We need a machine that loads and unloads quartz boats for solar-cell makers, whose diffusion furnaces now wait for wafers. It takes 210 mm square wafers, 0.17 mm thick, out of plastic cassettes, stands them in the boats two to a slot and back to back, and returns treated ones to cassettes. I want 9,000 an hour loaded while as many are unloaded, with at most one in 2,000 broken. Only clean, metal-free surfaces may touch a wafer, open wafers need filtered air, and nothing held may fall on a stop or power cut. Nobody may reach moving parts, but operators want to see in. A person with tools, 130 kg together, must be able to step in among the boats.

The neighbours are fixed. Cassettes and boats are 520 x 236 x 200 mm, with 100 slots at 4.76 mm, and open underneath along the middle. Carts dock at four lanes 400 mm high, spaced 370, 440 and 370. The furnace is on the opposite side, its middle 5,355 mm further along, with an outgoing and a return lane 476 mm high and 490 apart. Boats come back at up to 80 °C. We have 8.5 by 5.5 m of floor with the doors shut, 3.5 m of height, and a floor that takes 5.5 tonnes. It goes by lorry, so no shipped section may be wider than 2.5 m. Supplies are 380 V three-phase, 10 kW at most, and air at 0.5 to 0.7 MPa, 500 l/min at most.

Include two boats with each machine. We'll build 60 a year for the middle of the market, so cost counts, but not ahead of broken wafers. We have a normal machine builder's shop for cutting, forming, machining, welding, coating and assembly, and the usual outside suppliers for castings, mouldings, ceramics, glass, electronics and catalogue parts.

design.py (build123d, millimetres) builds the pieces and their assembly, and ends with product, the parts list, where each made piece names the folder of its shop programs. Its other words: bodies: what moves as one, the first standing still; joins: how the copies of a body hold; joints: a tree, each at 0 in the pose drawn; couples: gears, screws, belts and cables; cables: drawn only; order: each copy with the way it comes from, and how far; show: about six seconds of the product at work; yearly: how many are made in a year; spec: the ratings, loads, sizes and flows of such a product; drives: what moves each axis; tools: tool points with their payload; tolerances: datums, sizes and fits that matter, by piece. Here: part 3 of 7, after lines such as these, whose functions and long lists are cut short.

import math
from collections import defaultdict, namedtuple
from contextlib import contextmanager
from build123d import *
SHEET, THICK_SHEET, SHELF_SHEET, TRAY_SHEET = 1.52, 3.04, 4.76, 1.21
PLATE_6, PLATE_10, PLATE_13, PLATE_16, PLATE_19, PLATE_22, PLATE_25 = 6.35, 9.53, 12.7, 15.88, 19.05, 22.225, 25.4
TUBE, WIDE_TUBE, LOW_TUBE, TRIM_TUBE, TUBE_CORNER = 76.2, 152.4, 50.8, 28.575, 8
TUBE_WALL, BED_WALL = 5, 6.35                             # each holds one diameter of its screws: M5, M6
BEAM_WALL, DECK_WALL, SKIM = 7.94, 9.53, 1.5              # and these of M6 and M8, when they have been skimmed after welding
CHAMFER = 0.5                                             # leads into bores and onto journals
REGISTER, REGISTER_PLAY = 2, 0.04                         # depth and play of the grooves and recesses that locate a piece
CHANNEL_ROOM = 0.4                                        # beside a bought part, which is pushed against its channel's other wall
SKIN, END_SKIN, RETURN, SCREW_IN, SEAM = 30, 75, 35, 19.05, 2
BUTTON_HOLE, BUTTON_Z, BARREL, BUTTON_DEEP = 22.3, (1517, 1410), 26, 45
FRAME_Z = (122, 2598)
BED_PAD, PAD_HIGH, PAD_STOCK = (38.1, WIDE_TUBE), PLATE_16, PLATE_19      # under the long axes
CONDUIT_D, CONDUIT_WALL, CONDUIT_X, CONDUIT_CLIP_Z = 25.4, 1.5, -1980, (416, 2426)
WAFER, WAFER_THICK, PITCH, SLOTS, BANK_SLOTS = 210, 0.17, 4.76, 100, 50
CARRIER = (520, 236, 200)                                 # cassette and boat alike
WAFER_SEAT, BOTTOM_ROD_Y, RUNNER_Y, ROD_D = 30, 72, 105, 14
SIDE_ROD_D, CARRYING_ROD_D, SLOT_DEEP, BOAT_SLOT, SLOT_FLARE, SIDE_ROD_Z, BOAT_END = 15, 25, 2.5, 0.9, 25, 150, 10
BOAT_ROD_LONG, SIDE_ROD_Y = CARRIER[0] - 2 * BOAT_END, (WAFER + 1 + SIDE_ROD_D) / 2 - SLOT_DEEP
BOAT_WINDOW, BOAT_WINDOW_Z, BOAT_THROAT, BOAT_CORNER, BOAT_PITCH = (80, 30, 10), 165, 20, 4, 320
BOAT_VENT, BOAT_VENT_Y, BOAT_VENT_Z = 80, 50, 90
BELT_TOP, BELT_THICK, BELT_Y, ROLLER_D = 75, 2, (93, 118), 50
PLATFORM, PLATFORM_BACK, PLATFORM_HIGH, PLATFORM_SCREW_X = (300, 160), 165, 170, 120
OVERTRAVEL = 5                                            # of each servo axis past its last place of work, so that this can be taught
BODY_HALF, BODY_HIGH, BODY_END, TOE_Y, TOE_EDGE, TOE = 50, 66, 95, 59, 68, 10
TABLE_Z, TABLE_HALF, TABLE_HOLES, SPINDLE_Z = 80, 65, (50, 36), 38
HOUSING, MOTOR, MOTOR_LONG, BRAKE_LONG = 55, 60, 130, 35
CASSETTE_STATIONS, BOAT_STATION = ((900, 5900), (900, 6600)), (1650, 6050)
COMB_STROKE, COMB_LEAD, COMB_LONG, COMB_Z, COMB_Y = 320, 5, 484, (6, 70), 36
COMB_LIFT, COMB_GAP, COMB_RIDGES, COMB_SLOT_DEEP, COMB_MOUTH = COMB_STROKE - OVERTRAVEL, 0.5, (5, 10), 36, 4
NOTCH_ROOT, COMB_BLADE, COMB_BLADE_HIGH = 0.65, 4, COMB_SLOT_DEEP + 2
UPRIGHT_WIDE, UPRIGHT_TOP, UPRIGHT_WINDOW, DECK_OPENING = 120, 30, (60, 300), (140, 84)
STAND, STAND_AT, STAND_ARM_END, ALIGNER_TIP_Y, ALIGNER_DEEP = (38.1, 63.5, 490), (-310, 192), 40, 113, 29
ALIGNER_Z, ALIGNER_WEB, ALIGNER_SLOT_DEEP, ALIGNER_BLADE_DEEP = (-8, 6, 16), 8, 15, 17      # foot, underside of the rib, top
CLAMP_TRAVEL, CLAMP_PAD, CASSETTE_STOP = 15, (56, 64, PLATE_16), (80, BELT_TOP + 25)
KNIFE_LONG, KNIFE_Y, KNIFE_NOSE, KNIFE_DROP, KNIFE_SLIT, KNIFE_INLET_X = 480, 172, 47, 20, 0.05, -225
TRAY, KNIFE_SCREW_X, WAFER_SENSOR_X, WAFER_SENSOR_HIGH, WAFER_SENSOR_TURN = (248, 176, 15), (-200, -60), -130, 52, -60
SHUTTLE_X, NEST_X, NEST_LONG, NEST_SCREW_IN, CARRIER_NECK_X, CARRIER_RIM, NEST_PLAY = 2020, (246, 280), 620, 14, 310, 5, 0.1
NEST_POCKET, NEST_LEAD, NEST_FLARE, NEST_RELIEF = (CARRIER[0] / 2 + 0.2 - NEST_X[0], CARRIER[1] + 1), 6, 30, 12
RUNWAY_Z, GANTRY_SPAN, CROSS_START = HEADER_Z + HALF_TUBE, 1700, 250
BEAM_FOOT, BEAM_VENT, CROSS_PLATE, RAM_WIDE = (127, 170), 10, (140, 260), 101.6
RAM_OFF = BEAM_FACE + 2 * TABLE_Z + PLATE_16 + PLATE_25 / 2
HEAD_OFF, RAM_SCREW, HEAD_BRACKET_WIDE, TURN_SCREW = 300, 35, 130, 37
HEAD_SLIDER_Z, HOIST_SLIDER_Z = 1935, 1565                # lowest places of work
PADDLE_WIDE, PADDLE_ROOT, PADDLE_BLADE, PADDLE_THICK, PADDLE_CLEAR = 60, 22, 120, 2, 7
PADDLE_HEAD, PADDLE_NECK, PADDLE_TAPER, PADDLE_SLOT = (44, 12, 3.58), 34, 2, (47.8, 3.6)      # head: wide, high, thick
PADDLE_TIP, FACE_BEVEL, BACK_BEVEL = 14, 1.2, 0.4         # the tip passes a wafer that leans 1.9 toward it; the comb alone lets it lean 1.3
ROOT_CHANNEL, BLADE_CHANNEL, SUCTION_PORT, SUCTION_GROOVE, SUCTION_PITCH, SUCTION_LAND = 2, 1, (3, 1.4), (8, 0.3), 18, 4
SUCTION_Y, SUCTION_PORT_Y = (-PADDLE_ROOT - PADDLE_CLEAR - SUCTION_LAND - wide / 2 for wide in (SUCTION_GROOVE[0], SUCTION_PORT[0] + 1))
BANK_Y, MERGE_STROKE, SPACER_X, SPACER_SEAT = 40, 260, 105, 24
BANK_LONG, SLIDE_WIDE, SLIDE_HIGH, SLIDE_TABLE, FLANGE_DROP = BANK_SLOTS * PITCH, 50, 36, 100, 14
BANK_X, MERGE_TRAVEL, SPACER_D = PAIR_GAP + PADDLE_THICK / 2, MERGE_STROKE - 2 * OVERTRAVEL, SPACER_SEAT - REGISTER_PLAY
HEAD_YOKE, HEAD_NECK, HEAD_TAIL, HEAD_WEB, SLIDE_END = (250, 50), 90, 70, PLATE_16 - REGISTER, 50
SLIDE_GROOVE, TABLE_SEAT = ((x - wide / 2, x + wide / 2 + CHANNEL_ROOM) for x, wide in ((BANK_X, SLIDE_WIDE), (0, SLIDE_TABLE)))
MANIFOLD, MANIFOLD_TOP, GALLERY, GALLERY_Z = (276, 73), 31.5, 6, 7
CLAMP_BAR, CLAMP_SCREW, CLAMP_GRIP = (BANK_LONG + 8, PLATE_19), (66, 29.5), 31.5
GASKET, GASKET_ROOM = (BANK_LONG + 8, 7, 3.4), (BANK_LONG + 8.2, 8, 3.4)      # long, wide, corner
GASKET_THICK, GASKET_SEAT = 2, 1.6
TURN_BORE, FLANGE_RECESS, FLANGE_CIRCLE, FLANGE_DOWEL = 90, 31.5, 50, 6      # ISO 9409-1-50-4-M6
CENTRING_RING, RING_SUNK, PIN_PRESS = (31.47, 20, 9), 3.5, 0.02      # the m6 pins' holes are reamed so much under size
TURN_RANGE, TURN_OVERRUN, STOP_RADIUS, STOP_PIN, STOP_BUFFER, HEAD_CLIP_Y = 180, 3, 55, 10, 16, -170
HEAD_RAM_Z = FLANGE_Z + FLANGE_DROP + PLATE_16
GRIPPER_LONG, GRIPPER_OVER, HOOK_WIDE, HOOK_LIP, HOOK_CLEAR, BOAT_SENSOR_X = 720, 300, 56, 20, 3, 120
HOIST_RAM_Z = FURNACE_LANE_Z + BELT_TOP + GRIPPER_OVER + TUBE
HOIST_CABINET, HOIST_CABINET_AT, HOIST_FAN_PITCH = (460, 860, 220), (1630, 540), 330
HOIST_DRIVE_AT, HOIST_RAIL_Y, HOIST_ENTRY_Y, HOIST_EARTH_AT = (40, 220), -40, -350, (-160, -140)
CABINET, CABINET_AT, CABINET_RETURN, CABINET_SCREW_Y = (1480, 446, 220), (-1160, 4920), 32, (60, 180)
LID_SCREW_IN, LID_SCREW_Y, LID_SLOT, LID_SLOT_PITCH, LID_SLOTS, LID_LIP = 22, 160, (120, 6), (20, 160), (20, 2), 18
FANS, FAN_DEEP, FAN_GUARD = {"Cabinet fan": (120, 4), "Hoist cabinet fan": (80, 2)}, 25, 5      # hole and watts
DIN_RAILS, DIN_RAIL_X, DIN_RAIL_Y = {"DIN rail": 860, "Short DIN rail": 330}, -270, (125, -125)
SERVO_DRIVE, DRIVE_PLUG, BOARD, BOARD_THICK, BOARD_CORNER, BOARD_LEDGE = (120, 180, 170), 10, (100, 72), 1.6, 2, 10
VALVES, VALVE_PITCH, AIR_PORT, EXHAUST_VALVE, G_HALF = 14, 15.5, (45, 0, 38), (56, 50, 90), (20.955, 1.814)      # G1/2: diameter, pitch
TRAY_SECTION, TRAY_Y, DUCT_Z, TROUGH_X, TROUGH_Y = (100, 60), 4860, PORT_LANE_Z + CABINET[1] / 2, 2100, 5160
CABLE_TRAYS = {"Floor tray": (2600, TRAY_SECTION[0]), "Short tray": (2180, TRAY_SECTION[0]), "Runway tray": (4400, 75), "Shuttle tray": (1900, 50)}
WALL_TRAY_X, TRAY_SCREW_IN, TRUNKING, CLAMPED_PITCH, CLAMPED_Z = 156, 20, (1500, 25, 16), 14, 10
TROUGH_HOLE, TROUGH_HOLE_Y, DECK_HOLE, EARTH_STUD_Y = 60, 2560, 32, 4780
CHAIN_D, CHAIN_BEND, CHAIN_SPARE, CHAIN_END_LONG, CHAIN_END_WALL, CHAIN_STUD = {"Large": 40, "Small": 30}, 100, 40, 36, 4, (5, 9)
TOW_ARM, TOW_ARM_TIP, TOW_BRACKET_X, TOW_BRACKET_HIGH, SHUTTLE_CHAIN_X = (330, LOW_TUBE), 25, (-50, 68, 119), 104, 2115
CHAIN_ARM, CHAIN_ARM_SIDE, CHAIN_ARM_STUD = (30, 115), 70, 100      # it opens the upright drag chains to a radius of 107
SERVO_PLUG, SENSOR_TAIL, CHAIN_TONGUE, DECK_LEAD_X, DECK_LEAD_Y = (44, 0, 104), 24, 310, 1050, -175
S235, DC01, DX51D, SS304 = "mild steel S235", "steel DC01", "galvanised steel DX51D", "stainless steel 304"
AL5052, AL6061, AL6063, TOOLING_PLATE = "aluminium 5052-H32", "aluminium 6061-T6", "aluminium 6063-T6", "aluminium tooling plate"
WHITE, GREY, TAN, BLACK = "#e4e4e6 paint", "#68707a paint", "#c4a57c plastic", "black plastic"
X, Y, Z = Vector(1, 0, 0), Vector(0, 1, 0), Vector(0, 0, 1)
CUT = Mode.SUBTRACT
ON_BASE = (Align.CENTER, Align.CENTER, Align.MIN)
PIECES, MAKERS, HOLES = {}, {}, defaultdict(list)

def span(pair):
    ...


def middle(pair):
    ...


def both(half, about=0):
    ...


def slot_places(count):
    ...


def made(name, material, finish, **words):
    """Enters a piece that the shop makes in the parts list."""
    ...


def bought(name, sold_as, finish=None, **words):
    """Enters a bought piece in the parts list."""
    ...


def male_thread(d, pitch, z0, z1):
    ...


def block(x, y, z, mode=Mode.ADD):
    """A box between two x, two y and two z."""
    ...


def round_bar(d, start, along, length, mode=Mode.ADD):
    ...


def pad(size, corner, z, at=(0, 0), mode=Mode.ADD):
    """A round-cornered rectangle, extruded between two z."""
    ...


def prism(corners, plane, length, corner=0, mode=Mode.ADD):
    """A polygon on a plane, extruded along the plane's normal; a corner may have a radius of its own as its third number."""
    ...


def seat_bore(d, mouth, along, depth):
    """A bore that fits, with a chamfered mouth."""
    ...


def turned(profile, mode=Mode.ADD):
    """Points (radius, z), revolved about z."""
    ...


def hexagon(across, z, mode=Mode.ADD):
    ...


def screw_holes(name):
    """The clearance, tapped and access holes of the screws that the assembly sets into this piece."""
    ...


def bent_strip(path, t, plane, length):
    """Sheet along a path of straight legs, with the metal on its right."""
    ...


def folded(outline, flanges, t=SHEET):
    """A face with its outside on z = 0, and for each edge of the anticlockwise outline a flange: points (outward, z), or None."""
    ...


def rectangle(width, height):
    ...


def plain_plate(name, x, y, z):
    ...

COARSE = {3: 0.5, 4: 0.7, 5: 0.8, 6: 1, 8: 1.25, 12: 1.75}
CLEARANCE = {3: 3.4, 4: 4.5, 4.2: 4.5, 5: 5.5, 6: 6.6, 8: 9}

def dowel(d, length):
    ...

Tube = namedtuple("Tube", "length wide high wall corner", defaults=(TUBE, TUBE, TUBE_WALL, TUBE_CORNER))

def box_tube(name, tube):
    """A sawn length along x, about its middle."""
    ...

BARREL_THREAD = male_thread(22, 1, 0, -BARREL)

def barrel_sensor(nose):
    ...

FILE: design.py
def comb_slot(slot_deep):
    """Down from y = 0. It is as wide as a cutter needs, but a ridge from each side leaves only a narrow gap in line with its round root."""
    upper, lower = (-deep for deep in COMB_RIDGES)
    root = NOTCH_ROOT - slot_deep
    with BuildSketch(mode=Mode.PRIVATE) as slot:
        with BuildLine():
            Polyline((NOTCH_ROOT, root), (COMB_GAP / 2, lower), (COMB_MOUTH / 2, 0), (-COMB_MOUTH / 2, 0), (-COMB_GAP / 2, upper), (COMB_GAP / 2 - 2 * NOTCH_ROOT, lower), (-NOTCH_ROOT, root))
            ThreePointArc((-NOTCH_ROOT, root), (0, -slot_deep), (NOTCH_ROOT, root))
        make_face()
    return slot.sketch


def notches(outline, plane):
    """One for each wafer, through the blade."""
    with BuildSketch(plane) as row, GridLocations(PITCH, 1, SLOTS, 1):
        add(outline)
    extrude(row.sketch, COMB_BLADE, dir=plane.z_dir, mode=CUT)


@made("Lift comb", "PEEK", "#b9a583 plastic")
def make_lift_comb():
    """Clear of their carrier, the wafers stand in its slots alone, and lean less than a degree."""
    high = span(COMB_Z)
    with BuildPart() as comb:
        prism([(0, -high), (PLATE_13, -high), (PLATE_13, -COMB_BLADE_HIGH), (COMB_BLADE, -COMB_BLADE_HIGH), (COMB_BLADE, 0), (0, 0)], Plane.YZ.offset(-COMB_LONG / 2), COMB_LONG)
        notches(comb_slot(COMB_SLOT_DEEP), Plane((0, 0, 0), -X, Y))
        screw_holes("Lift comb")
    return comb.part


@made("Fragment tray", SS304, "stainless steel")
def make_fragment_tray():
    """Half a station's tray, bottom up; it is notched round the uprights, and lifts out between the belts when the comb is up."""
    rim = [(0, -TRAY[2])]
    with BuildPart() as tray:
        folded([(x + TRAY[0] / 2, y) for x, y in rectangle(*TRAY[:2])], [rim, rim, rim, None], TRAY_SHEET)
        pad((UPRIGHT_WIDE + 8, 2 * COMB_Y + 8), 3, (-TRAY_SHEET, 0), mode=CUT)
    return tray.part


@made("Aligner post", AL6061, "aluminium")
def make_aligner_post():
    return plain_plate("Aligner post", both(STAND[0] / 2), both(STAND[1] / 2), (0, STAND[2]))


@made("Aligner arm", AL6061, "aluminium")
def make_aligner_arm():
    return plain_plate("Aligner arm", (-STAND[0] / 2, STAND_ARM_END - STAND_AT[0]), both(STAND[1] / 2), (0, PLATE_13))


@made("Aligner comb", "PEEK", "#b9a583 plastic")
def make_aligner_comb():
    """Both ridges of each slot pass over a wafer's edge near its top, and hold it within 0.2 of the middle."""
    (foot, rib, top), web = ALIGNER_Z, ALIGNER_WEB - ALIGNER_DEEP
    blade = top - COMB_BLADE
    with BuildPart() as comb:
        prism([(0, blade), (0, top), (-ALIGNER_DEEP, top), (-ALIGNER_DEEP, foot), (web, foot), (web, rib), (-ALIGNER_BLADE_DEEP, rib), (-ALIGNER_BLADE_DEEP, blade)],
              Plane.YZ.offset(-COMB_LONG / 2), COMB_LONG)
        notches(comb_slot(ALIGNER_SLOT_DEEP), Plane((0, 0, top), -X, -Z))
        screw_holes("Aligner comb")
    return comb.part


@bought("Wafer sensor", "laser sensor M12 with right-angle optics and background suppression, 24 V, with lock nut", "nickel", grams=35, threads=male_thread(12, 1, 0, -12))
def make_wafer_sensor():
    """It looks along +x, over the aligner, at the wafers on the raised comb."""
    with BuildPart() as sensor:
        round_bar(12, (0, 0, -12), Z, 12 + WAFER_SENSOR_HIGH)
        hexagon(17, (0, 4))
        block((4.5, 6), both(6), (WAFER_SENSOR_HIGH - 12, WAFER_SENSOR_HIGH - 2), CUT)
    return sensor.part


@made("Clamp pad", "acetal (POM)", "white plastic")
def make_clamp_pad():
    return plain_plate("Clamp pad", (0, CLAMP_PAD[2]), both(CLAMP_PAD[1] / 2), (2, CLAMP_PAD[0]))


@made("Cassette stop", "acetal (POM)", "white plastic")
def make_cassette_stop():
    return plain_plate("Cassette stop", (0, PLATE_25), both(CASSETTE_STOP[0] / 2), (0, CASSETTE_STOP[1]))


@bought("Air knife", "air knife 480 long, slit 0.05, G1/4 inlet with a 1.8 throttle, 210 l/min", "aluminium", material="aluminium", grams=1500)
def make_air_knife():
    """It blows toward -y into the edges of the raised pairs, and parts them."""
    half, nose = KNIFE_LONG / 2, [(-KNIFE_NOSE, z) for z in both(2, -KNIFE_DROP)]
    with BuildPart() as knife:
        prism([(15, 0), (12 - KNIFE_NOSE, 0), *nose[::-1], (12 - KNIFE_NOSE, -30), (15, -30)], Plane.YZ.offset(-half), KNIFE_LONG)
        round_bar(8, (5 - half, 0, -KNIFE_DROP), X, KNIFE_LONG - 10, CUT)
        round_bar(6, (KNIFE_INLET_X, 0, -KNIFE_DROP), Y, 15, CUT)
        block(both(half - 5), (-KNIFE_NOSE, 0), both(KNIFE_SLIT / 2, -KNIFE_DROP), CUT)
        screw_holes("Air knife")
    return knife.part


# ================================================================== elevator, shuttle and gantries
MAST_Z = both(span(FRAME_Z) / 2 - LOW_TUBE - PAD_HIGH - TABLE_Z - PLATE_13, middle(FRAME_Z))
ELEVATOR_MAST = Tube(span(MAST_Z), WIDE_TUBE, TUBE, BEAM_WALL, 10)
GANTRY_BRIDGE = Tube(GANTRY_SPAN + BEAM_FOOT[1] - 20, TUBE, WIDE_TUBE, BEAM_WALL, 10)
GRIPPER_BEAM = Tube(GRIPPER_LONG, TUBE, TUBE, BED_WALL)


@made("Beam foot", AL6061, "aluminium")
def make_beam_foot():
    """Its channel is milled after welding; the wall at -y squares it on the slider's table."""
    with BuildPart() as foot:
        block(both(BEAM_FOOT[0] / 2), both(BEAM_FOOT[1] / 2), (PLATE_13 - PLATE_16, PLATE_13))
        block(both(BEAM_FOOT[0] / 2), (-BODY_HALF, BODY_HALF + CHANNEL_ROOM), (-PLATE_16, 0), CUT)
        round_bar(BEAM_VENT, (0, 0, 0), Z, PLATE_13, CUT)
        screw_holes("Beam foot")
    return foot.part


@made("Tow arm", AL6061, "aluminium")
def make_tow_arm():
    """Welded to a beam, it carries the moving end of the drag chain, at its origin, plumb over the fixed run."""
    return plain_plate("Tow arm", (TOW_ARM_TIP - TOW_ARM[0], TOW_ARM_TIP), both(TOW_ARM[1] / 2), (-PLATE_13, 0))


@made("Shuttle tow bracket", S235, "#26282c paint")
def make_shuttle_tow_bracket():
    """It lies under the carrier's screws and reaches over the chain's trough."""
    heel, riser, tip = TOW_BRACKET_X
    under = TOW_BRACKET_HIGH - PLATE_6
    with BuildPart() as bracket:
        bent_strip([(tip, under), (riser, under), (riser, 0), (heel, 0)], PLATE_6, Plane.XZ.offset(-TABLE_HALF), 2 * TABLE_HALF)
        screw_holes("Shuttle tow bracket")
    return bracket.part


@made("Chain arm", S235, "#26282c paint")
def make_chain_arm():
    """It lies under a ram's upper screws, and holds the drag chain's moving end well in front."""
    (wide, reach), side = CHAIN_ARM, CHAIN_ARM_SIDE
    with BuildPart() as arm:
        bent_strip([(side, reach), (side, 0), (-RAM_WIDE / 2, 0)], PLATE_6, Plane.XZ.offset(-wide / 2), wide)
        screw_holes("Chain arm")
    return arm.part


@made("Elevator mast", AL6061, "#26282c paint")
def make_elevator_mast():
    return box_tube("Elevator mast", ELEVATOR_MAST)


@made("Elevator platform", S235, "#26282c paint")
def make_elevator_platform():
    """Its top is z = 0 under the middle of the lane."""
    with BuildPart() as platform:
        bent_strip([(-PLATFORM_BACK, PLATFORM_HIGH), (-PLATFORM_BACK, 0), (PLATFORM[1], 0)], PLATE_6, Plane.YZ.offset(-PLATFORM[0] / 2), PLATFORM[0])
        screw_holes("Elevator platform")
    return platform.part


@made("Boat carrier", TOOLING_PLATE, "aluminium")
def make_boat_carrier():
    """A groove along each side locates a nest."""
    side, end, tongue = NEST_X[1] + CARRIER_RIM, NEST_LONG / 2, SHUTTLE_X - BOAT_STATION[0] + BODY_HALF
    with BuildPart() as carrier:
        prism([(-side, -end), (side, -end), (CARRIER_NECK_X, -TABLE_HALF), (tongue, -TABLE_HALF), (tongue, TABLE_HALF), (CARRIER_NECK_X, TABLE_HALF), (side, end), (-side, end)],
              Plane.XY, PLATE_19, 10)
        for y in both(BOAT_PITCH / 2):
            pad((COMB_LONG + 8, 124), 8, (0, PLATE_19), (0, y), CUT)
        for x in both(middle(NEST_X)):
            block(both((span(NEST_X) + NEST_PLAY) / 2, x), both(end), (PLATE_19 - REGISTER, PLATE_19), CUT)
        screw_holes("Boat carrier")
    return carrier.part


@made("Boat nest", "PTFE", "white plastic")
def make_boat_nest():
    """It seats one end of two boats; each pocket flares on three sides and has reliefs for the boat's corners."""
    (deep, wide), knee, flare = NEST_POCKET, PLATE_25 - NEST_LEAD, NEST_LEAD * math.tan(math.radians(NEST_FLARE))
    with BuildPart() as nest:
        block((0, span(NEST_X)), both(NEST_LONG / 2), (0, PLATE_25))
        for y in both(BOAT_PITCH / 2):
            near, far = both(wide / 2, y)
            prism([(near, PLATE_13), (far, PLATE_13), (far, knee), (far + flare, PLATE_25), (near - flare, PLATE_25), (near, knee)], Plane.YZ, deep, mode=CUT)
            prism([(deep, knee), (deep + flare, PLATE_25), (deep, PLATE_25)], Plane.XZ.offset(-far), wide, mode=CUT)
            for edge in (near, far):
                round_bar(NEST_RELIEF, (deep, edge, PLATE_13), Z, PLATE_13, CUT)
        screw_holes("Boat nest")
    return nest.part


@made("Gantry bridge", AL6061, "aluminium")
def make_gantry_bridge():
    return box_tube("Gantry bridge", GANTRY_BRIDGE)


@made("Cross plate", AL6061, "aluminium")
def make_cross_plate():
    """Its tongue takes the moving end of the bridge's drag chain."""
    wide, high = (side / 2 for side in CROSS_PLATE)
    with BuildPart() as plate:
        prism([(-25, -CHAIN_TONGUE), (25, -CHAIN_TONGUE), (wide, -high), (wide, high), (-wide, high), (-wide, -high)], Plane.XY, PLATE_16, 6)
        screw_holes("Cross plate")
    return plate.part


@made("Head ram", AL6061, "aluminium")
def make_head_ram():
    return plain_plate("Head ram", (HEAD_RAM_Z - HEAD_SLIDER_Z, TABLE_HALF), both(RAM_WIDE / 2), (0, PLATE_25))


@made("Hoist ram", AL6061, "aluminium")
def make_hoist_ram():
    return plain_plate("Hoist ram", (HOIST_RAM_Z - HOIST_SLIDER_Z, TABLE_HALF), both(RAM_WIDE / 2), (0, PLATE_25))


@made("Gripper beam", AL6061, "#565c64 paint")
def make_gripper_beam():
    return box_tube("Gripper beam", GRIPPER_BEAM)


@made("Boat hook", SS304, "stainless steel")
def make_boat_hook():
    """Coated with PTFE. Its leg lies on x = 0 and hangs along z; shut, the two legs keep the boat from sliding off the lips."""
    drop = GRIPPER_OVER - BOAT_WINDOW_Z - 5
    with BuildPart() as hook:
        bent_strip([(0, 3), (0, drop), (-HOOK_LIP, drop)], THICK_SHEET, Plane.XZ.offset(-HOOK_WIDE / 2), HOOK_WIDE)
        screw_holes("Boat hook")
    return hook.part


@bought("Boat sensor", "ultrasonic sensor M12, range 400, 24 V, with lock nut", "nickel", grams=25, threads=male_thread(12, 1, 0, -SENSOR_TAIL))
def make_boat_sensor():
    """It looks down from the gripper, and tells a taken place from a free one."""
    return barrel_sensor(SENSOR_TAIL)


# ================================================================== wafer head
@made("Head bracket", AL6061, "aluminium")
def make_head_bracket():
    back, front = HEAD_OFF - RAM_OFF + PLATE_25 / 2, HEAD_BRACKET_WIDE / 2
    with BuildPart() as bracket:
        pad((back + front, HEAD_BRACKET_WIDE), 8, (0, PLATE_16), ((front - back) / 2, 0))
        seat_bore(TURN_BORE, (0, 0, PLATE_16), -Z, PLATE_16)
        screw_holes("Head bracket")
    return bracket.part


TURN_DRIVE = "servo gear motor 200 W 0.64 N m with multi-turn absolute encoder, planetary gearbox 50:1 with reduced backlash of 1 arcmin, size 90, output flange ISO 9409-1-50-4-M6"


@bought("Turn motor case", TURN_DRIVE, "black paint", material="aluminium", grams=3600)
def make_turn_motor_case():
    seat = FLANGE_DROP + PLATE_16
    with BuildPart() as case:
        with Locations((0, 0, 100)):
            block(both(MOTOR / 2), both(MOTOR / 2), (0, 80))
            round_bar(56, (0, 0, 80), Z, 25)
        turned([(31.53, 8), (44.98, 8), (44.98, seat), (59, seat), (59, seat + 8), (45, seat + 8), (45, 85), (35, 100), (0, 100), (0, 32.03), (38, 32.03), (38, 17.97), (31.53, 17.97)])
        screw_holes("Turn motor case")
    return case.part


@bought("Turn motor flange", TURN_DRIVE, "steel", material="steel", grams=800)
def make_turn_motor_flange():
    with BuildPart() as flange:
        turned([(0, 0), (31.5, 0), (31.5, 18), (37, 18), (37, 32), (0, 32)])
        seat_bore(FLANGE_RECESS, (0, 0, 0), Z, 6)
        round_bar(FLANGE_DOWEL + 0.02, (FLANGE_CIRCLE / 2, 0, 0), Z, 8, CUT)
        screw_holes("Turn motor flange")
    return flange.part


@made("Head plate", AL6061, "aluminium")
def make_head_plate():
    """Its top takes the ISO 9409-1-50-4-M6 flange. Underneath, a groove lines up the slide, and two recesses the fixed bank."""
    side = [(HEAD_TAIL / 2, -BANK_Y - MERGE_TRAVEL - OVERTRAVEL - SLIDE_END), (HEAD_NECK / 2, -BANK_Y), *((HEAD_YOKE[0] / 2, y) for y in both(HEAD_YOKE[1] / 2, BANK_Y))]
    with BuildPart() as plate:
        prism(side + [(-x, y) for x, y in side[::-1]], Plane.XY.offset(-PLATE_16), PLATE_16, 12)
        block(SLIDE_GROOVE, (side[0][1], side[-1][1]), (-PLATE_16, -HEAD_WEB), CUT)
        for x in both(SPACER_X, -BANK_X):
            seat_bore(SPACER_SEAT, (x, BANK_Y, -PLATE_16), Z, REGISTER)
        seat_bore(FLANGE_RECESS, (0, 0, 0), -Z, RING_SUNK)
        round_bar(FLANGE_DOWEL - PIN_PRESS, (FLANGE_CIRCLE / 2, 0, 0), -Z, PLATE_16, CUT)
        round_bar(STOP_PIN - PIN_PRESS, (0, -STOP_RADIUS, 0), -Z, PLATE_16, CUT)
        screw_holes("Head plate")
    return plate.part


@made("Centring ring", AL6061, "aluminium")
def make_centring_ring():
    outside, inside, high = CENTRING_RING
    with BuildPart() as ring:
        Cylinder(outside / 2, high, align=ON_BASE)
        chamfer(ring.edges().filter_by(GeomType.CIRCLE), CHAMFER)
        Cylinder(inside / 2, high, align=ON_BASE, mode=CUT)
    return ring.part


@bought("Flange dowel", "ISO2338 6x16")
def make_flange_dowel():
    return dowel(FLANGE_DOWEL, 16)


@bought("Turn stop pin", "ISO2338 10x24")
def make_turn_stop_pin():
    return dowel(STOP_PIN, 24)


@bought("Turn buffer", "stop bolt M8 with polyurethane buffer sleeve 16 x 12", "black rubber", material="steel", grams=14, threads=male_thread(8, 1.25, 0, -12))
def make_turn_buffer():
    with BuildPart() as buffer:
        turned([(0, -12), (4, -12), (4, 0), (STOP_BUFFER / 2, 0), (STOP_BUFFER / 2, 12), (0, 12)])
        hexagon(5, (8, 12), CUT)
    return buffer.part


MERGE_SLIDE = "ball screw slide 50 wide, stroke 260, lead 10, with two limit switches, 100 W servo motor 0.32 N m and multi-turn absolute encoder"


@bought("Merge slide body", MERGE_SLIDE, "dark grey paint", material="steel", grams=2300)
def make_merge_slide_body():
    """It hangs from z = 0; the table runs from y = 0 toward +y."""
    with BuildPart() as body:
        block(both(SLIDE_WIDE / 2), (-SLIDE_END, MERGE_STROKE + 60), (-26, 0))
        block(both(18), (-35, MERGE_STROKE + 35), (-23, -13), CUT)
        block(both(12), (-35, MERGE_STROKE + 35), (-26, -23), CUT)
        block(both(20), (MERGE_STROKE + 60, MERGE_STROKE + 170), (-34, -1))
        screw_holes("Merge slide body")
    return body.part


@bought("Merge slide table", MERGE_SLIDE, "steel", material="steel", grams=550)
def make_merge_slide_table():
    with BuildPart() as table:
        block(both(17.97), both(35), (-23, -13.05))
        block(both(11), both(35), (-28, -23))
        block(both(SLIDE_TABLE / 2), both(30), (-SLIDE_HIGH, -28))
        screw_holes("Merge slide table")
    return table.part


@made("Bank spacer", AL6061, "aluminium")
def make_bank_spacer():
    with BuildPart() as spacer:
        Cylinder(SPACER_D / 2, SLIDE_HIGH, align=ON_BASE)
        chamfer(spacer.edges().filter_by(GeomType.CIRCLE), CHAMFER)
        Cylinder(CLEARANCE[6] / 2, SLIDE_HIGH, align=ON_BASE, mode=CUT)
    return spacer.part


@made("Suction paddle", "ceramic Al2O3", "#f1ead8 plastic")
def make_suction_paddle():
    """The top of its T-head is y = 0, and the lapped face looks toward +z. A short stepped hole leads to the suction grooves; the tip is bevelled to find its gap."""
    (head_wide, head_high, head_thick), (wide, deep) = PADDLE_HEAD, SUCTION_GROOVE
    tip, half, face, root = -PADDLE_ROOT - PADDLE_BLADE, PADDLE_WIDE / 2, PADDLE_THICK / 2, head_thick / 2
    flank = [(0, root), (-PADDLE_ROOT, root), (-PADDLE_ROOT - PADDLE_TAPER, face), (tip + PADDLE_TIP, face)]
    edge = [(head_wide / 2, 0, 0), (head_wide / 2, -head_high, 0), (PADDLE_NECK / 2, -head_high, 0.4), (PADDLE_NECK / 2, -PADDLE_ROOT - PADDLE_TAPER, 2),
            (half, -PADDLE_ROOT - PADDLE_TAPER, 2), (half, tip, PADDLE_TIP)]
    fingers = (tip + PADDLE_TIP + wide, SUCTION_Y)
    with BuildPart() as paddle:
        prism([*flank, (tip, face - FACE_BEVEL), (tip, BACK_BEVEL - face), *((y, -z) for y, z in flank[::-1])], Plane.YZ.offset(-half), PADDLE_WIDE)
        prism([(-x, y, radius) for x, y, radius in edge] + edge[::-1], Plane.XY.offset(-root), head_thick, mode=Mode.INTERSECT)
        with BuildSketch(Plane.XY.offset(face)):
            with Locations((0, SUCTION_Y)):
                SlotCenterToCenter(2 * SUCTION_PITCH, wide)
            with Locations((0, middle(fingers))), GridLocations(SUCTION_PITCH, 1, 3, 1):
                SlotCenterToCenter(span(fingers), wide, rotation=90)
        extrude(amount=-deep, mode=CUT)
        round_bar(ROOT_CHANNEL, (0, 0, 0), -Y, PADDLE_ROOT, CUT)
        round_bar(BLADE_CHANNEL, (0, 0, 0), -Y, -SUCTION_PORT_Y - 1, CUT)
        round_bar(SUCTION_PORT[0], (0, SUCTION_PORT_Y, face), -Z, SUCTION_PORT[1], CUT)
    return paddle.part


@made("Bank manifold", AL6061, "aluminium")
def make_bank_manifold():
    """Fifty slots, cut in one set-up, give the paddles their pitch; from each floor, on z = 0, a port leads to the gallery. The top has registers for slide and spacers."""
    (long, wide), seat = MANIFOLD, MANIFOLD_TOP - REGISTER
    with BuildPart() as manifold:
        block(both(long / 2), both(wide / 2), (-PADDLE_HEAD[1], MANIFOLD_TOP))
        block(TABLE_SEAT, both(wide / 2), (seat, MANIFOLD_TOP), CUT)
        for x in both(SPACER_X):
            seat_bore(SPACER_SEAT, (x, 0, MANIFOLD_TOP), -Z, REGISTER)
        with BuildSketch(), GridLocations(PITCH, 1, BANK_SLOTS, 1):
            SlotOverall(*PADDLE_SLOT, rotation=90)
        extrude(amount=-PADDLE_HEAD[1], mode=CUT)
        pad(GASKET_ROOM, GASKET_ROOM[2], (-PADDLE_HEAD[1], GASKET_SEAT), mode=CUT)
        with GridLocations(PITCH, 1, BANK_SLOTS, 1):
            Cylinder(ROOT_CHANNEL / 2, GALLERY_Z, align=ON_BASE, mode=CUT)
        round_bar(GALLERY, (-long / 2, 0, GALLERY_Z), X, (long + BANK_LONG) / 2, CUT)
        screw_holes("Bank manifold")
    return manifold.part


@made("Bank gasket", "rubber FKM", "black rubber")
def make_bank_gasket():
    """Each paddle squeezes it by a fifth, round its own port."""
    with BuildPart() as gasket:
        with BuildSketch(Plane.XY.offset(GASKET_SEAT)):
            RectangleRounded(*GASKET)
            with GridLocations(PITCH, 1, BANK_SLOTS, 1):
                Circle(ROOT_CHANNEL / 2, mode=CUT)
        extrude(amount=-GASKET_THICK)
    return gasket.part


@made("Paddle clamp", AL6061, "aluminium")
def make_paddle_clamp():
    """Two of these lie under the paddles' shoulders, and hold their heads up against the slots' floors."""
    return plain_plate("Paddle clamp", both(CLAMP_BAR[0] / 2), both(CLAMP_BAR[1] / 2), (-PLATE_10, 0))

@bought("Vacuum ejector", "screw-in vacuum ejector M10 x 1, nozzle 1.3, with check valve, blow-off port and vacuum switch 24 V", "#2a5db0 plastic", grams=70, threads=male_thread(10, 1, 0, -8))
def make_vacuum_ejector():
    with BuildPart() as ejector:
        turned([(2, -8), (5, -8), (5, 0), (10, 0), (10, 42), (7, 44), (7, 54), (2, 54)])
    return ejector.part


# ================================================================== boats, cassettes and wafers
def boat_end_outline():
    """The gripper's hook lifts the boat by the two ears over the T-slot."""
    (wide, high, corner), half, top = BOAT_WINDOW, CARRIER[1] / 2, CARRIER[2]
    floor, roof = both(high / 2, BOAT_WINDOW_Z)
    side = [(half, 0, BOAT_CORNER), (half, top, BOAT_CORNER), (BOAT_THROAT / 2, top, BOAT_CORNER), (BOAT_THROAT / 2, roof, BOAT_CORNER),
            (wide / 2, roof, corner), (wide / 2, floor, corner)]
    return side + [(-y, z, radius) for y, z, radius in side[::-1]]


@made("Boat end plate", "quartz glass", "#e8eef0 plastic")
def make_boat_end_plate():
    with BuildPart() as plate:
        prism(boat_end_outline(), Plane.XY, BOAT_END)
        for y in both(BOAT_VENT_Y):
            round_bar(BOAT_VENT, (y, BOAT_VENT_Z, 0), Z, BOAT_END, CUT)
    return plate.part


@made("Boat bottom rod", "quartz glass", "#e8eef0 plastic")
def make_boat_bottom_rod():
    with BuildPart() as rod:
        round_bar(ROD_D, (-BOAT_ROD_LONG / 2, 0, 0), X, BOAT_ROD_LONG)
    return rod.part


def slotted_profile(d, stock=0):
    """Points (radius, z) along a slotted rod, with so much stock left in each groove."""
    crest, root = d / 2, d / 2 - SLOT_DEEP + stock
    floor = BOAT_SLOT / 2 - stock * math.tan(math.radians(45 - SLOT_FLARE / 2))
    mouth = floor + (crest - root) * math.tan(math.radians(SLOT_FLARE))
    grooves = [(r, z + off) for z in slot_places(SLOTS) for r, off in ((crest, -mouth), (root, -floor), (root, floor), (crest, mouth))]
    return [(crest, -BOAT_ROD_LONG / 2), *grooves, (crest, BOAT_ROD_LONG / 2)]


def slotted_rod(d):
    """Ends and grooves are ground in one setting, so the end plate that the rods butt on brings their grooves into line."""
    with BuildPart() as rod:
        turned([(0, -BOAT_ROD_LONG / 2), *slotted_profile(d), (0, BOAT_ROD_LONG / 2)])
    return rod.part


@made("Boat slotted rod", "quartz glass", "#e8eef0 plastic")
def make_boat_slotted_rod():
    """It keeps the wafers upright by their sides."""
    return slotted_rod(SIDE_ROD_D)


@made("Boat carrying rod", "quartz glass", "#e8eef0 plastic")
def make_boat_carrying_rod():
    """Two bear 200 wafers, 3.5 kg, at 1.8 MPa in the grooves' roots: 6.3 with a notch factor of 3.5, where quartz is allowed 6.8."""
    return slotted_rod(CARRYING_ROD_D)


@bought("Cassette", "solar wafer cassette, PVDF, 100 slots at 4.76 for 210 mm wafers", "#3c4046 plastic", material="PVDF", grams=2400, prop=True)
def make_cassette():
    long, wide, high = CARRIER
    with BuildPart() as cassette:
        for end in (1, -1):
            block((end * (long / 2 - 12), end * long / 2), both(wide / 2), (0, high))
        for side in (1, -1):
            block(both(long / 2), (side * (WAFER / 2 - 5), side * (wide / 2 - 2)), both(12, SIDE_ROD_Z))
            block(both(long / 2), (side * (BELT_Y[0] + 2), side * (wide / 2 - 2)), (0, ROD_D))
            block(both(long / 2), both(6, side * BOTTOM_ROD_Y), (WAFER_SEAT - ROD_D, WAFER_SEAT))
        with Locations(*[(x, 0, SIDE_ROD_Z) for x in slot_places(SLOTS)]):
            Box(1.6, WAFER + 2, 30, mode=CUT)
    return cassette.part


@bought("Wafer batch", "100 silicon solar wafers 210 x 210 x 0.17", "#4a5060 plastic", material="silicon", grams=1750, prop=True)
def make_wafer_batch():
    with BuildPart() as batch:
        with GridLocations(PITCH, 1, SLOTS, 1):
            Box(WAFER_THICK, WAFER, WAFER, align=ON_BASE)
    return batch.part


# ================================================================== cabinets and air set, their insides
def cabinet_box(name, size, entry_y, entry_deep):
    """An open box; its back is the mounting plate, and the cables enter through the wall at -x. Drawn collars make each thread one diameter long."""
    wide, high, deep = size
    wall, returned = [(0, -deep)], [(0, -deep), (-CABINET_RETURN, -deep)]
    with BuildPart() as cabinet:
        folded(rectangle(wide, high), [wall, returned] * 2, THICK_SHEET)
        block(both(5, -wide / 2), both(TRAY_SECTION[1] / 2, entry_y), both(TRAY_SECTION[0] / 2, -entry_deep), CUT)
        for hole in HOLES[name]:
            if hole.pitch:
                round_bar(hole.d + THICK_SHEET, hole.at, hole.along, hole.d)
        screw_holes(name)
    return cabinet.part


@made("Hoist cabinet", DC01, WHITE)
def make_hoist_cabinet():
    return cabinet_box("Hoist cabinet", HOIST_CABINET, HOIST_ENTRY_Y, HOIST_CABINET[2] / 2)


@made("Hoist cabinet lid", DC01, WHITE)
def make_hoist_cabinet_lid():
    with BuildPart() as lid:
        pad(HOIST_CABINET, 5, (0, SHEET))
        screw_holes("Hoist cabinet lid")
    return lid.part


@made("Control cabinet", DX51D, "zinc steel")
def make_control_cabinet():
    return cabinet_box("Control cabinet", CABINET, 0, CABINET_AT[1] - TRAY_Y)


@made("Cabinet lid", DC01, WHITE)
def make_cabinet_lid():
    """Its lips stiffen it and serve as grips; it comes straight out under the sill. Air enters by the slots at the end far from the fan."""
    long, half = CABINET[0], CABINET[1] / 2 - SEAM
    with BuildPart() as lid:
        bent_strip([(half, LID_LIP), (half, 0), (-half, 0), (-half, LID_LIP)], SHEET, Plane.YZ.offset(-long / 2), long)
        with BuildSketch(), Locations((DIN_RAIL_X, 0)), GridLocations(*LID_SLOT_PITCH, *LID_SLOTS):
            SlotOverall(*LID_SLOT, rotation=90)
        extrude(amount=SHEET, mode=CUT)
        screw_holes("Cabinet lid")
    return lid.part


def make_din_rail(name):
    half = [(13.5, 0), (13.5, 6.5), (17.5, 6.5), (17.5, 7.5), (12.5, 7.5), (12.5, 1)]
    with BuildPart() as rail:
        prism(half + [(-y, z) for y, z in half[::-1]], Plane.YZ.offset(-DIN_RAILS[name] / 2), DIN_RAILS[name])
        screw_holes(name)
    return rail.part


for din_name, din_long in DIN_RAILS.items():
    bought(din_name, f"top hat rail 35 x 7.5 x {din_long}", "zinc steel", material="steel", grams=round(0.33 * din_long))(lambda name=din_name: make_din_rail(name))


Device = namedtuple("Device", "sold_as size finish grams")
RAIL_DEVICES = {
    "Circuit breakers": Device("circuit breakers 380 V, three poles 20 A and two of one pole 6 A", (90, 85, 70), "white plastic", 600),
    "Contactor": Device("safety contactor 380 V 25 A, coil 24 V", (45, 85, 95), "dark grey plastic", 420),
    "Power supply": Device("power supply 230 V to 24 V 480 W", (86, 125, 128), "aluminium", 1500),
    "Lane supply": Device("power supply 380 V to 24 V 960 W, four outputs with electronic fuses of 10 A", (125, 125, 150), "aluminium", 2600),
    "Fuse module": Device("electronic fuses for 24 V, twelve channels, set from 1 to 6 A", (45, 90, 115), "grey plastic", 200),
    "Computer": Device("fanless rail computer 24 V 35 W", (60, 150, 120), BLACK, 1200),
    "Safety relay": Device("configurable two-channel safety relay 24 V, twenty inputs and four outputs", (90, 100, 115), "#e0c020 plastic", 480),
    "Controller": Device("motion controller with fieldbus and 64 inputs and outputs, 24 V 20 W", (240, 100, 85), "dark grey plastic", 1100),
    "Terminal row": Device("forty plug-in spring terminals 4 mm2 with earth terminals and end clamps", (250, 60, 48), "grey plastic", 450),
}


def rail_foot(wide):
    """Two barbs that clip over the 35 mm rail, whose top is z = 0."""
    for side in (1, -1):
        prism([(side * y, z) for y, z in ((17.55, 0), (17.55, -1.02), (17, -1.02), (17.6, -4), (19, -4), (19, 0))], Plane.YZ.offset(-wide / 2), wide)


def make_rail_device(name):
    wide, high, deep = RAIL_DEVICES[name].size
    with BuildPart() as device:
        block(both(wide / 2), both(high / 2), (0, deep * 0.7))
        block(both(wide / 2), both(high * 0.3), (0, deep))
        rail_foot(wide)
    return device.part


for device_name, device_sizes in RAIL_DEVICES.items():
    bought(device_name, device_sizes.sold_as, device_sizes.finish, grams=device_sizes.grams)(lambda name=device_name: make_rail_device(name))


@bought("Servo drive", "four-axis servo drive 380 V, 4 x 400 W, with safe torque off", "dark grey plastic", grams=2900)
def make_servo_drive():
    wide, high, deep = SERVO_DRIVE
    with BuildPart() as drive:
        block(both(wide / 2), both(high / 2 - 16), (0, deep))
        block(both(wide / 2), both(high / 2), (0, 4))
        with GridLocations(26, 70, 4, 2):
            block(both(8), both(20), (deep, deep + DRIVE_PLUG))
        screw_holes("Servo drive")
    return drive.part


@bought("Wiring duct", "slotted wiring duct 60 x 110 x 1400", "grey plastic", material="PVC", grams=1000)
def make_wiring_duct():
    with BuildPart() as duct:
        block(both(700), both(30), (0, 110))
        block(both(700), both(28), (2, 110), CUT)
        screw_holes("Wiring duct")
    return duct.part


def snap_arms(across):
    """Two barbed arms, slit free of a spigot's walls; they catch behind a cabinet's sheet, whose inside is z = 0."""
    for side in (1, -1):
        prism([(side * (across / 2 + x), z) for x, z in ((-1, 0.05), (0.5, 0.05), (-0.4, 6), (-1, 6))], Plane.XZ.offset(-5), 10)
        for y in both(6):
            block(both(4, side * across / 2), both(1, y), (-THICK_SHEET, FAN_DEEP), CUT)


def make_fan(name):
    """Guard, shroud, hub and seven blades; it is pushed in from the outside."""
    hole = FANS[name][0]
    shroud, hub, guard = hole / 2 - 0.2, hole / 5, (-THICK_SHEET - FAN_GUARD, -THICK_SHEET)
    with BuildPart() as fan:
        turned([(shroud - 1.5, guard[0]), (shroud + FAN_GUARD - 2, guard[0]), (shroud + FAN_GUARD, guard[1]), (shroud, guard[1]), (shroud, FAN_DEEP), (shroud - 1.5, FAN_DEEP)])
        with BuildSketch(Plane.XY.offset(guard[0])):
            for radius in range(hole // 2 - 6, round(hub), -6):
                Circle(radius)
                Circle(radius - 2, mode=CUT)
            with PolarLocations(0, 2, 45, 180):
                Rectangle(hole, 4)
        extrude(amount=3)
        round_bar(2 * hub, (0, 0, guard[0]), Z, FAN_DEEP - guard[0])
        with PolarLocations((hub + shroud) / 2 - 3, 7), Locations(Location((0, 0, FAN_DEEP / 2), (40, 0, 0))):
            Box(shroud - hub, hub, 1.2)
        snap_arms(hole)
    return fan.part


for fan_name, (fan_size, fan_watts) in FANS.items():
    bought(fan_name, f"snap-in fan {fan_size}, 24 V {fan_watts} W, with finger guard", BLACK, material="PA6", grams=45 * fan_watts)(lambda name=fan_name: make_fan(name))


@made("Sensor board", "FR4", "green plastic")
def make_sensor_board():
    with BuildPart() as board:
        pad(BOARD, BOARD_CORNER, (0, BOARD_THICK))
    return board.part


@bought("Board carrier", "snap-in carrier for a 100 x 72 card on 35 mm rail", "#3f7a4f plastic", material="PA6", grams=45)
def make_board_carrier():
    (long, wide), top = BOARD, BOARD_LEDGE + BOARD_THICK + 0.05
    with BuildPart() as carrier:
        pad((long + 4, wide + 4), 3, (0, top + 2.5))
        pad((long - 4, wide - 4), 2, (2, BOARD_LEDGE), mode=CUT)
        pad((long + 0.5, wide + 0.5), 1, (BOARD_LEDGE, top + 2.5), mode=CUT)
        for side in (1, -1):
            prism([(side * (wide / 2 + y), top + z) for y, z in ((-0.5, 0), (0.5, 0), (0.5, 2.5))], Plane.YZ.offset(-30), 60)
        rail_foot(long - 10)
    return carrier.part


@bought("Air service unit", "filter regulator G1/2 with shut-off valve, gauge, pressure switch and branch port, 0.6 MPa", "aluminium", material="aluminium", grams=1100)
def make_air_service_unit():
    with BuildPart() as unit:
        block(both(70), both(20), (0, 4))
        block(both(45), both(25), (4, 70))
        round_bar(50, (0, -25, 38), -Y, 120)
        round_bar(40, (0, 25, 38), Y, 65)
        round_bar(42, (0, 0, 70), Z, 20)
        round_bar(18.6, (-45, 0, 38), X, 90, CUT)
        screw_holes("Air service unit")
    return unit.part


@bought("Exhaust valve", "monitored two-channel safety exhaust valve with G1/2 swivel nipple, soft start and silencer, 24 V 4 W", "#c9a800 plastic", material="aluminium", grams=650,
        threads=male_thread(*G_HALF, 0, -12))
def make_exhaust_valve():
    """Without power it shuts off the cylinders' air and vents them."""
    long = EXHAUST_VALVE[2]
    with BuildPart() as valve:
        pad(EXHAUST_VALVE, 4, (0, long))
        round_bar(G_HALF[0], (0, 0, 0), -Z, 12)
        round_bar(26, (0, 0, long / 2), -Y, 80)
        round_bar(12, (0, 0, -12), Z, long + 12, CUT)
    return valve.part


@bought("Valve island", "valve island with fourteen 5/2 solenoid valves that stay set without power, in two pressure zones, a regulator plate, and 24 sensor inputs, 24 V 12 W, fieldbus", "#2a5db0 plastic", material="aluminium", grams=1500)
def make_valve_island():
    with BuildPart() as island:
        block(both(130), both(45), (0, 8))
        block(both(110), both(45), (8, 30))
        with GridLocations(VALVE_PITCH, 1, VALVES, 1):
            block(both(7), both(40), (30, 62))
        screw_holes("Valve island")
    return island.part


@bought("Air inlet", "bulkhead fitting M22 x 1, G1/2 to 12 mm tube", "nickel", material="brass", grams=90,
        threads=[*BARREL_THREAD, {"male": False, "d": G_HALF[0], "pitch": G_HALF[1], "from": [0, 0, 18], "to": [0, 0, 4]}])
def make_air_inlet():
    with BuildPart() as inlet:
        hexagon(27, (0, 18))
        round_bar(22, (0, 0, 0), -Z, BARREL)
        turned([(0, -BARREL), (6, -BARREL), (6, 4), (G_HALF[0] / 2, 4), (G_HALF[0] / 2, 18), (0, 18)], CUT)
    return inlet.part


def make_cable_tray(name):
    long, wide = CABLE_TRAYS[name]
    with BuildPart() as tray:
        bent_strip([(wide / 2, TRAY_SECTION[1]), (wide / 2, 0), (-wide / 2, 0), (-wide / 2, TRAY_SECTION[1])], 1, Plane.YZ.offset(-long / 2), long)
        screw_holes(name)
    return tray.part


for tray_name, (tray_long, tray_wide) in CABLE_TRAYS.items():
    bought(tray_name, f"steel tray for cables {tray_wide} x 60 x {tray_long}", "zinc steel", material="steel", grams=round(1.6 * tray_long))(lambda name=tray_name: make_cable_tray(name))


@bought("Cable entry", "split snap-in cable entry frame 100 x 60 with brush seal and strain relief", BLACK, material="PA6", grams=70)
def make_cable_entry():
    wide, high = TRAY_SECTION
    outside = -THICK_SHEET - 10
    with BuildPart() as entry:
        pad((wide + 10, high + 16), 6, (outside, -THICK_SHEET))
        pad((wide - 0.4, high - 0.4), 3, (-THICK_SHEET, 10))
        pad((wide - 3.4, high - 3.4), 2, (outside, 10), mode=CUT)
        snap_arms(wide)
    return entry.part


def make_chain_end(d):
    """It grips the chain's last link, which lies along x."""
    outside = d + 2 * CHAIN_END_WALL
    with BuildPart() as bracket:
        round_bar(outside, (-CHAIN_END_LONG / 2, 0, outside / 2), X, CHAIN_END_LONG)
        block(both(CHAIN_END_LONG / 2), both(d / 2), (0, outside / 2))
        round_bar(d, (-CHAIN_END_LONG / 2, 0, outside / 2), X, CHAIN_END_LONG, CUT)
        round_bar(CHAIN_STUD[0], (0, 0, 0), -Z, CHAIN_STUD[1])
    return bracket.part


for chain_size, chain_d in CHAIN_D.items():
    bought(f"{chain_size} chain end bracket", f"end bracket with strain relief for round drag chain {chain_d}, M5 stud with locking patch", "dark grey plastic", material="PA6-GF30",
           grams=chain_d, threads=male_thread(CHAIN_STUD[0], COARSE[5], 0, -CHAIN_STUD[1]))(lambda d=chain_d: make_chain_end(d))


def earth_stud(foot):
    with BuildPart() as stud:
        turned([*foot, (7, 0), (7, 4), (2.5, 4), (2.5, 16), (0, 16)])
        hexagon(8, (4, 8))
    return stud.part


@bought("Earth stud", "earth stud M5 with serrated lock washer, ring lugs and nut", "brass", material="brass", grams=8, threads=male_thread(5, 0.8, 0, -8))
def make_earth_stud():
    return earth_stud([(0, -8), (2.5, -8), (2.5, 0)])


@bought("Earth weld stud", "weld stud M5 for an earth wire, with serrated lock washer, ring lug and nut", "steel", material=S235, grams=7)
def make_earth_weld_stud():      # lug and nut go on after coating, but are drawn in one with the stud
    return earth_stud([(0, 0)])


@bought("Cable bush", "snap-in grommet for a 22 mm hole", BLACK, material="PA6", grams=2)
def make_cable_bush():
    with BuildPart() as bush:
        turned([(10, 2), (13.5, 2), (13.5, 0), (11, 0), (11, -SHEET - 0.05), (11.55, -SHEET - 0.05), (10.8, -10), (10, -10)])
        with PolarLocations(0, 2, angular_range=180):
            block(both(12), both(1), (-10, -0.5), CUT)
    return bush.part


def grommet(hole, wall):
    rim, bore = hole / 2, hole / 2 - 2.8
    with BuildPart() as ring:
        turned([(bore, 2), (rim + 2.5, 2), (rim + 2.5, 0), (rim, 0), (rim, -wall), (rim + 0.7, -wall), (rim - 0.5, -wall - 3), (bore, -wall - 3)])
    return ring.part


GROMMETS = {"Tube grommet": (12, TUBE_WALL), "Trough grommet": (TROUGH_HOLE, 1), "Deck grommet": (DECK_HOLE, PLATE_16)}
for grommet_name, grommet_sizes in GROMMETS.items():
    bought(grommet_name, "rubber grommet for a {} mm hole in a {:.0f} mm wall".format(*grommet_sizes), "black rubber", material="rubber EPDM",
           grams=grommet_sizes[0] // 10)(lambda sizes=grommet_sizes: grommet(*sizes))


@bought("Conduit plug", "ribbed end plug for tube 25.4 x 1.5", "grey plastic", material="LDPE", grams=3)
def make_conduit_plug():      # its ribs are drawn as one smooth shank
    rim, rib = CONDUIT_D / 2, CONDUIT_D / 2 - CONDUIT_WALL + 0.04
    with BuildPart() as plug:
        turned([(0, 2), (rim - 1, 2), (rim, 0), (rib, 0), (rib, -10), (rib - 1, -12), (rib - 2, -12), (rib - 2, 0), (0, 0)])
    return plug.part


@bought("Cable clamp", "cable clamp for three lines to 12 mm, with M5 stud", BLACK, material="PA6", grams=12, threads=male_thread(5, 0.8, 0, -8))
def make_cable_clamp():
    """The lines run along x."""
    with BuildPart() as clamp:
        pad((16, 4 * CLAMPED_PITCH - 8), 3, (0, 2 * CLAMPED_Z))
        round_bar(5, (0, 0, 0), -Z, 8)
        for k in (-1, 0, 1):
            round_bar(12, (-8, k * CLAMPED_PITCH, CLAMPED_Z), X, 16, CUT)
    return clamp.part


@bought("Wall trunking", "self-adhesive steel cable trunking 25 x 16 x 1500, open at the top", "zinc steel", material="steel", grams=900)
def make_wall_trunking():
    """Its back sticks to z = 0."""
    long, high, deep = TRUNKING
    with BuildPart() as trunking:
        block(both(long / 2), both(high / 2), (0, deep))
        block(both(long / 2), (1.2 - high / 2, high / 2), (1.2, deep - 1.2), CUT)
    return trunking.part


# ================================================================== putting together: copies, screws, joints and steps
Copy = namedtuple("Copy", "name piece plane body")
PLACES, BODIES = defaultdict(list), defaultdict(list, frame=[])
JOINS, JOINTS, COUPLES, DRIVES, TOOLS, CABLES, ORDER = [], [], [], [], [], [], []
BENCHES, COPIES, MOTOR_FLANGES = [ORDER], {}, {}


def point(plane, *local):
    return plane.origin + heading(plane, Vector(*local))


def heading(plane, local):
    return plane.x_dir * local.X + plane.y_dir * local.Y + plane.z_dir * local.Z


def on(plane, origin=(0, 0, 0), x=X, z=Z):
    """A plane given in the coordinates of another."""
    return Plane(point(plane, *origin), heading(plane, x), heading(plane, z))


def level(x, y, z, x_dir=X):
    return Plane((x, y, z), x_dir, Z)


def numbers(vector):
    return [round(value, 4) + 0 for value in vector]


def copy_of(piece, plane, body="frame"):
    PLACES[piece].append(plane.location)
    copy = Copy(f"{piece}-{len(PLACES[piece])}", piece, plane, body)
    COPIES[copy.name] = copy
    if body != "frame":
        BODIES[body].append(copy.name)
    return copy


def step(copies, come, travel, onward=(), **words):
    """come is the side that they come from, or a list of moves from their place outward; onward moves lead on round what stands in the way."""
    come = [come * travel, *onward] if onward else come
    way_in = {"path": [numbers(move) for move in come]} if isinstance(come, list) else {"from": numbers(come), "travel": travel}
    BENCHES[-1].append({"put": [getattr(copy, "name", copy) for copy in copies], **(way_in if BENCHES[-1] else {}), **words})


def put(piece, plane, come=Z, travel=100, body="frame", onward=()):
    copy = copy_of(piece, plane, body)
    step([copy], come, travel, onward)
    return copy


@contextmanager
def group(name, come, travel=100, **words):
    """What is put within is built on a bench, and goes in as one."""
    BENCHES.append([])
    yield
    steps = BENCHES.pop()
    BENCHES[-1].append({"group": name, "steps": steps})
    step(["@" + name], come, travel, **words)


def join(first, second, how):
    JOINS.append([first.name, second.name, how])
    return first
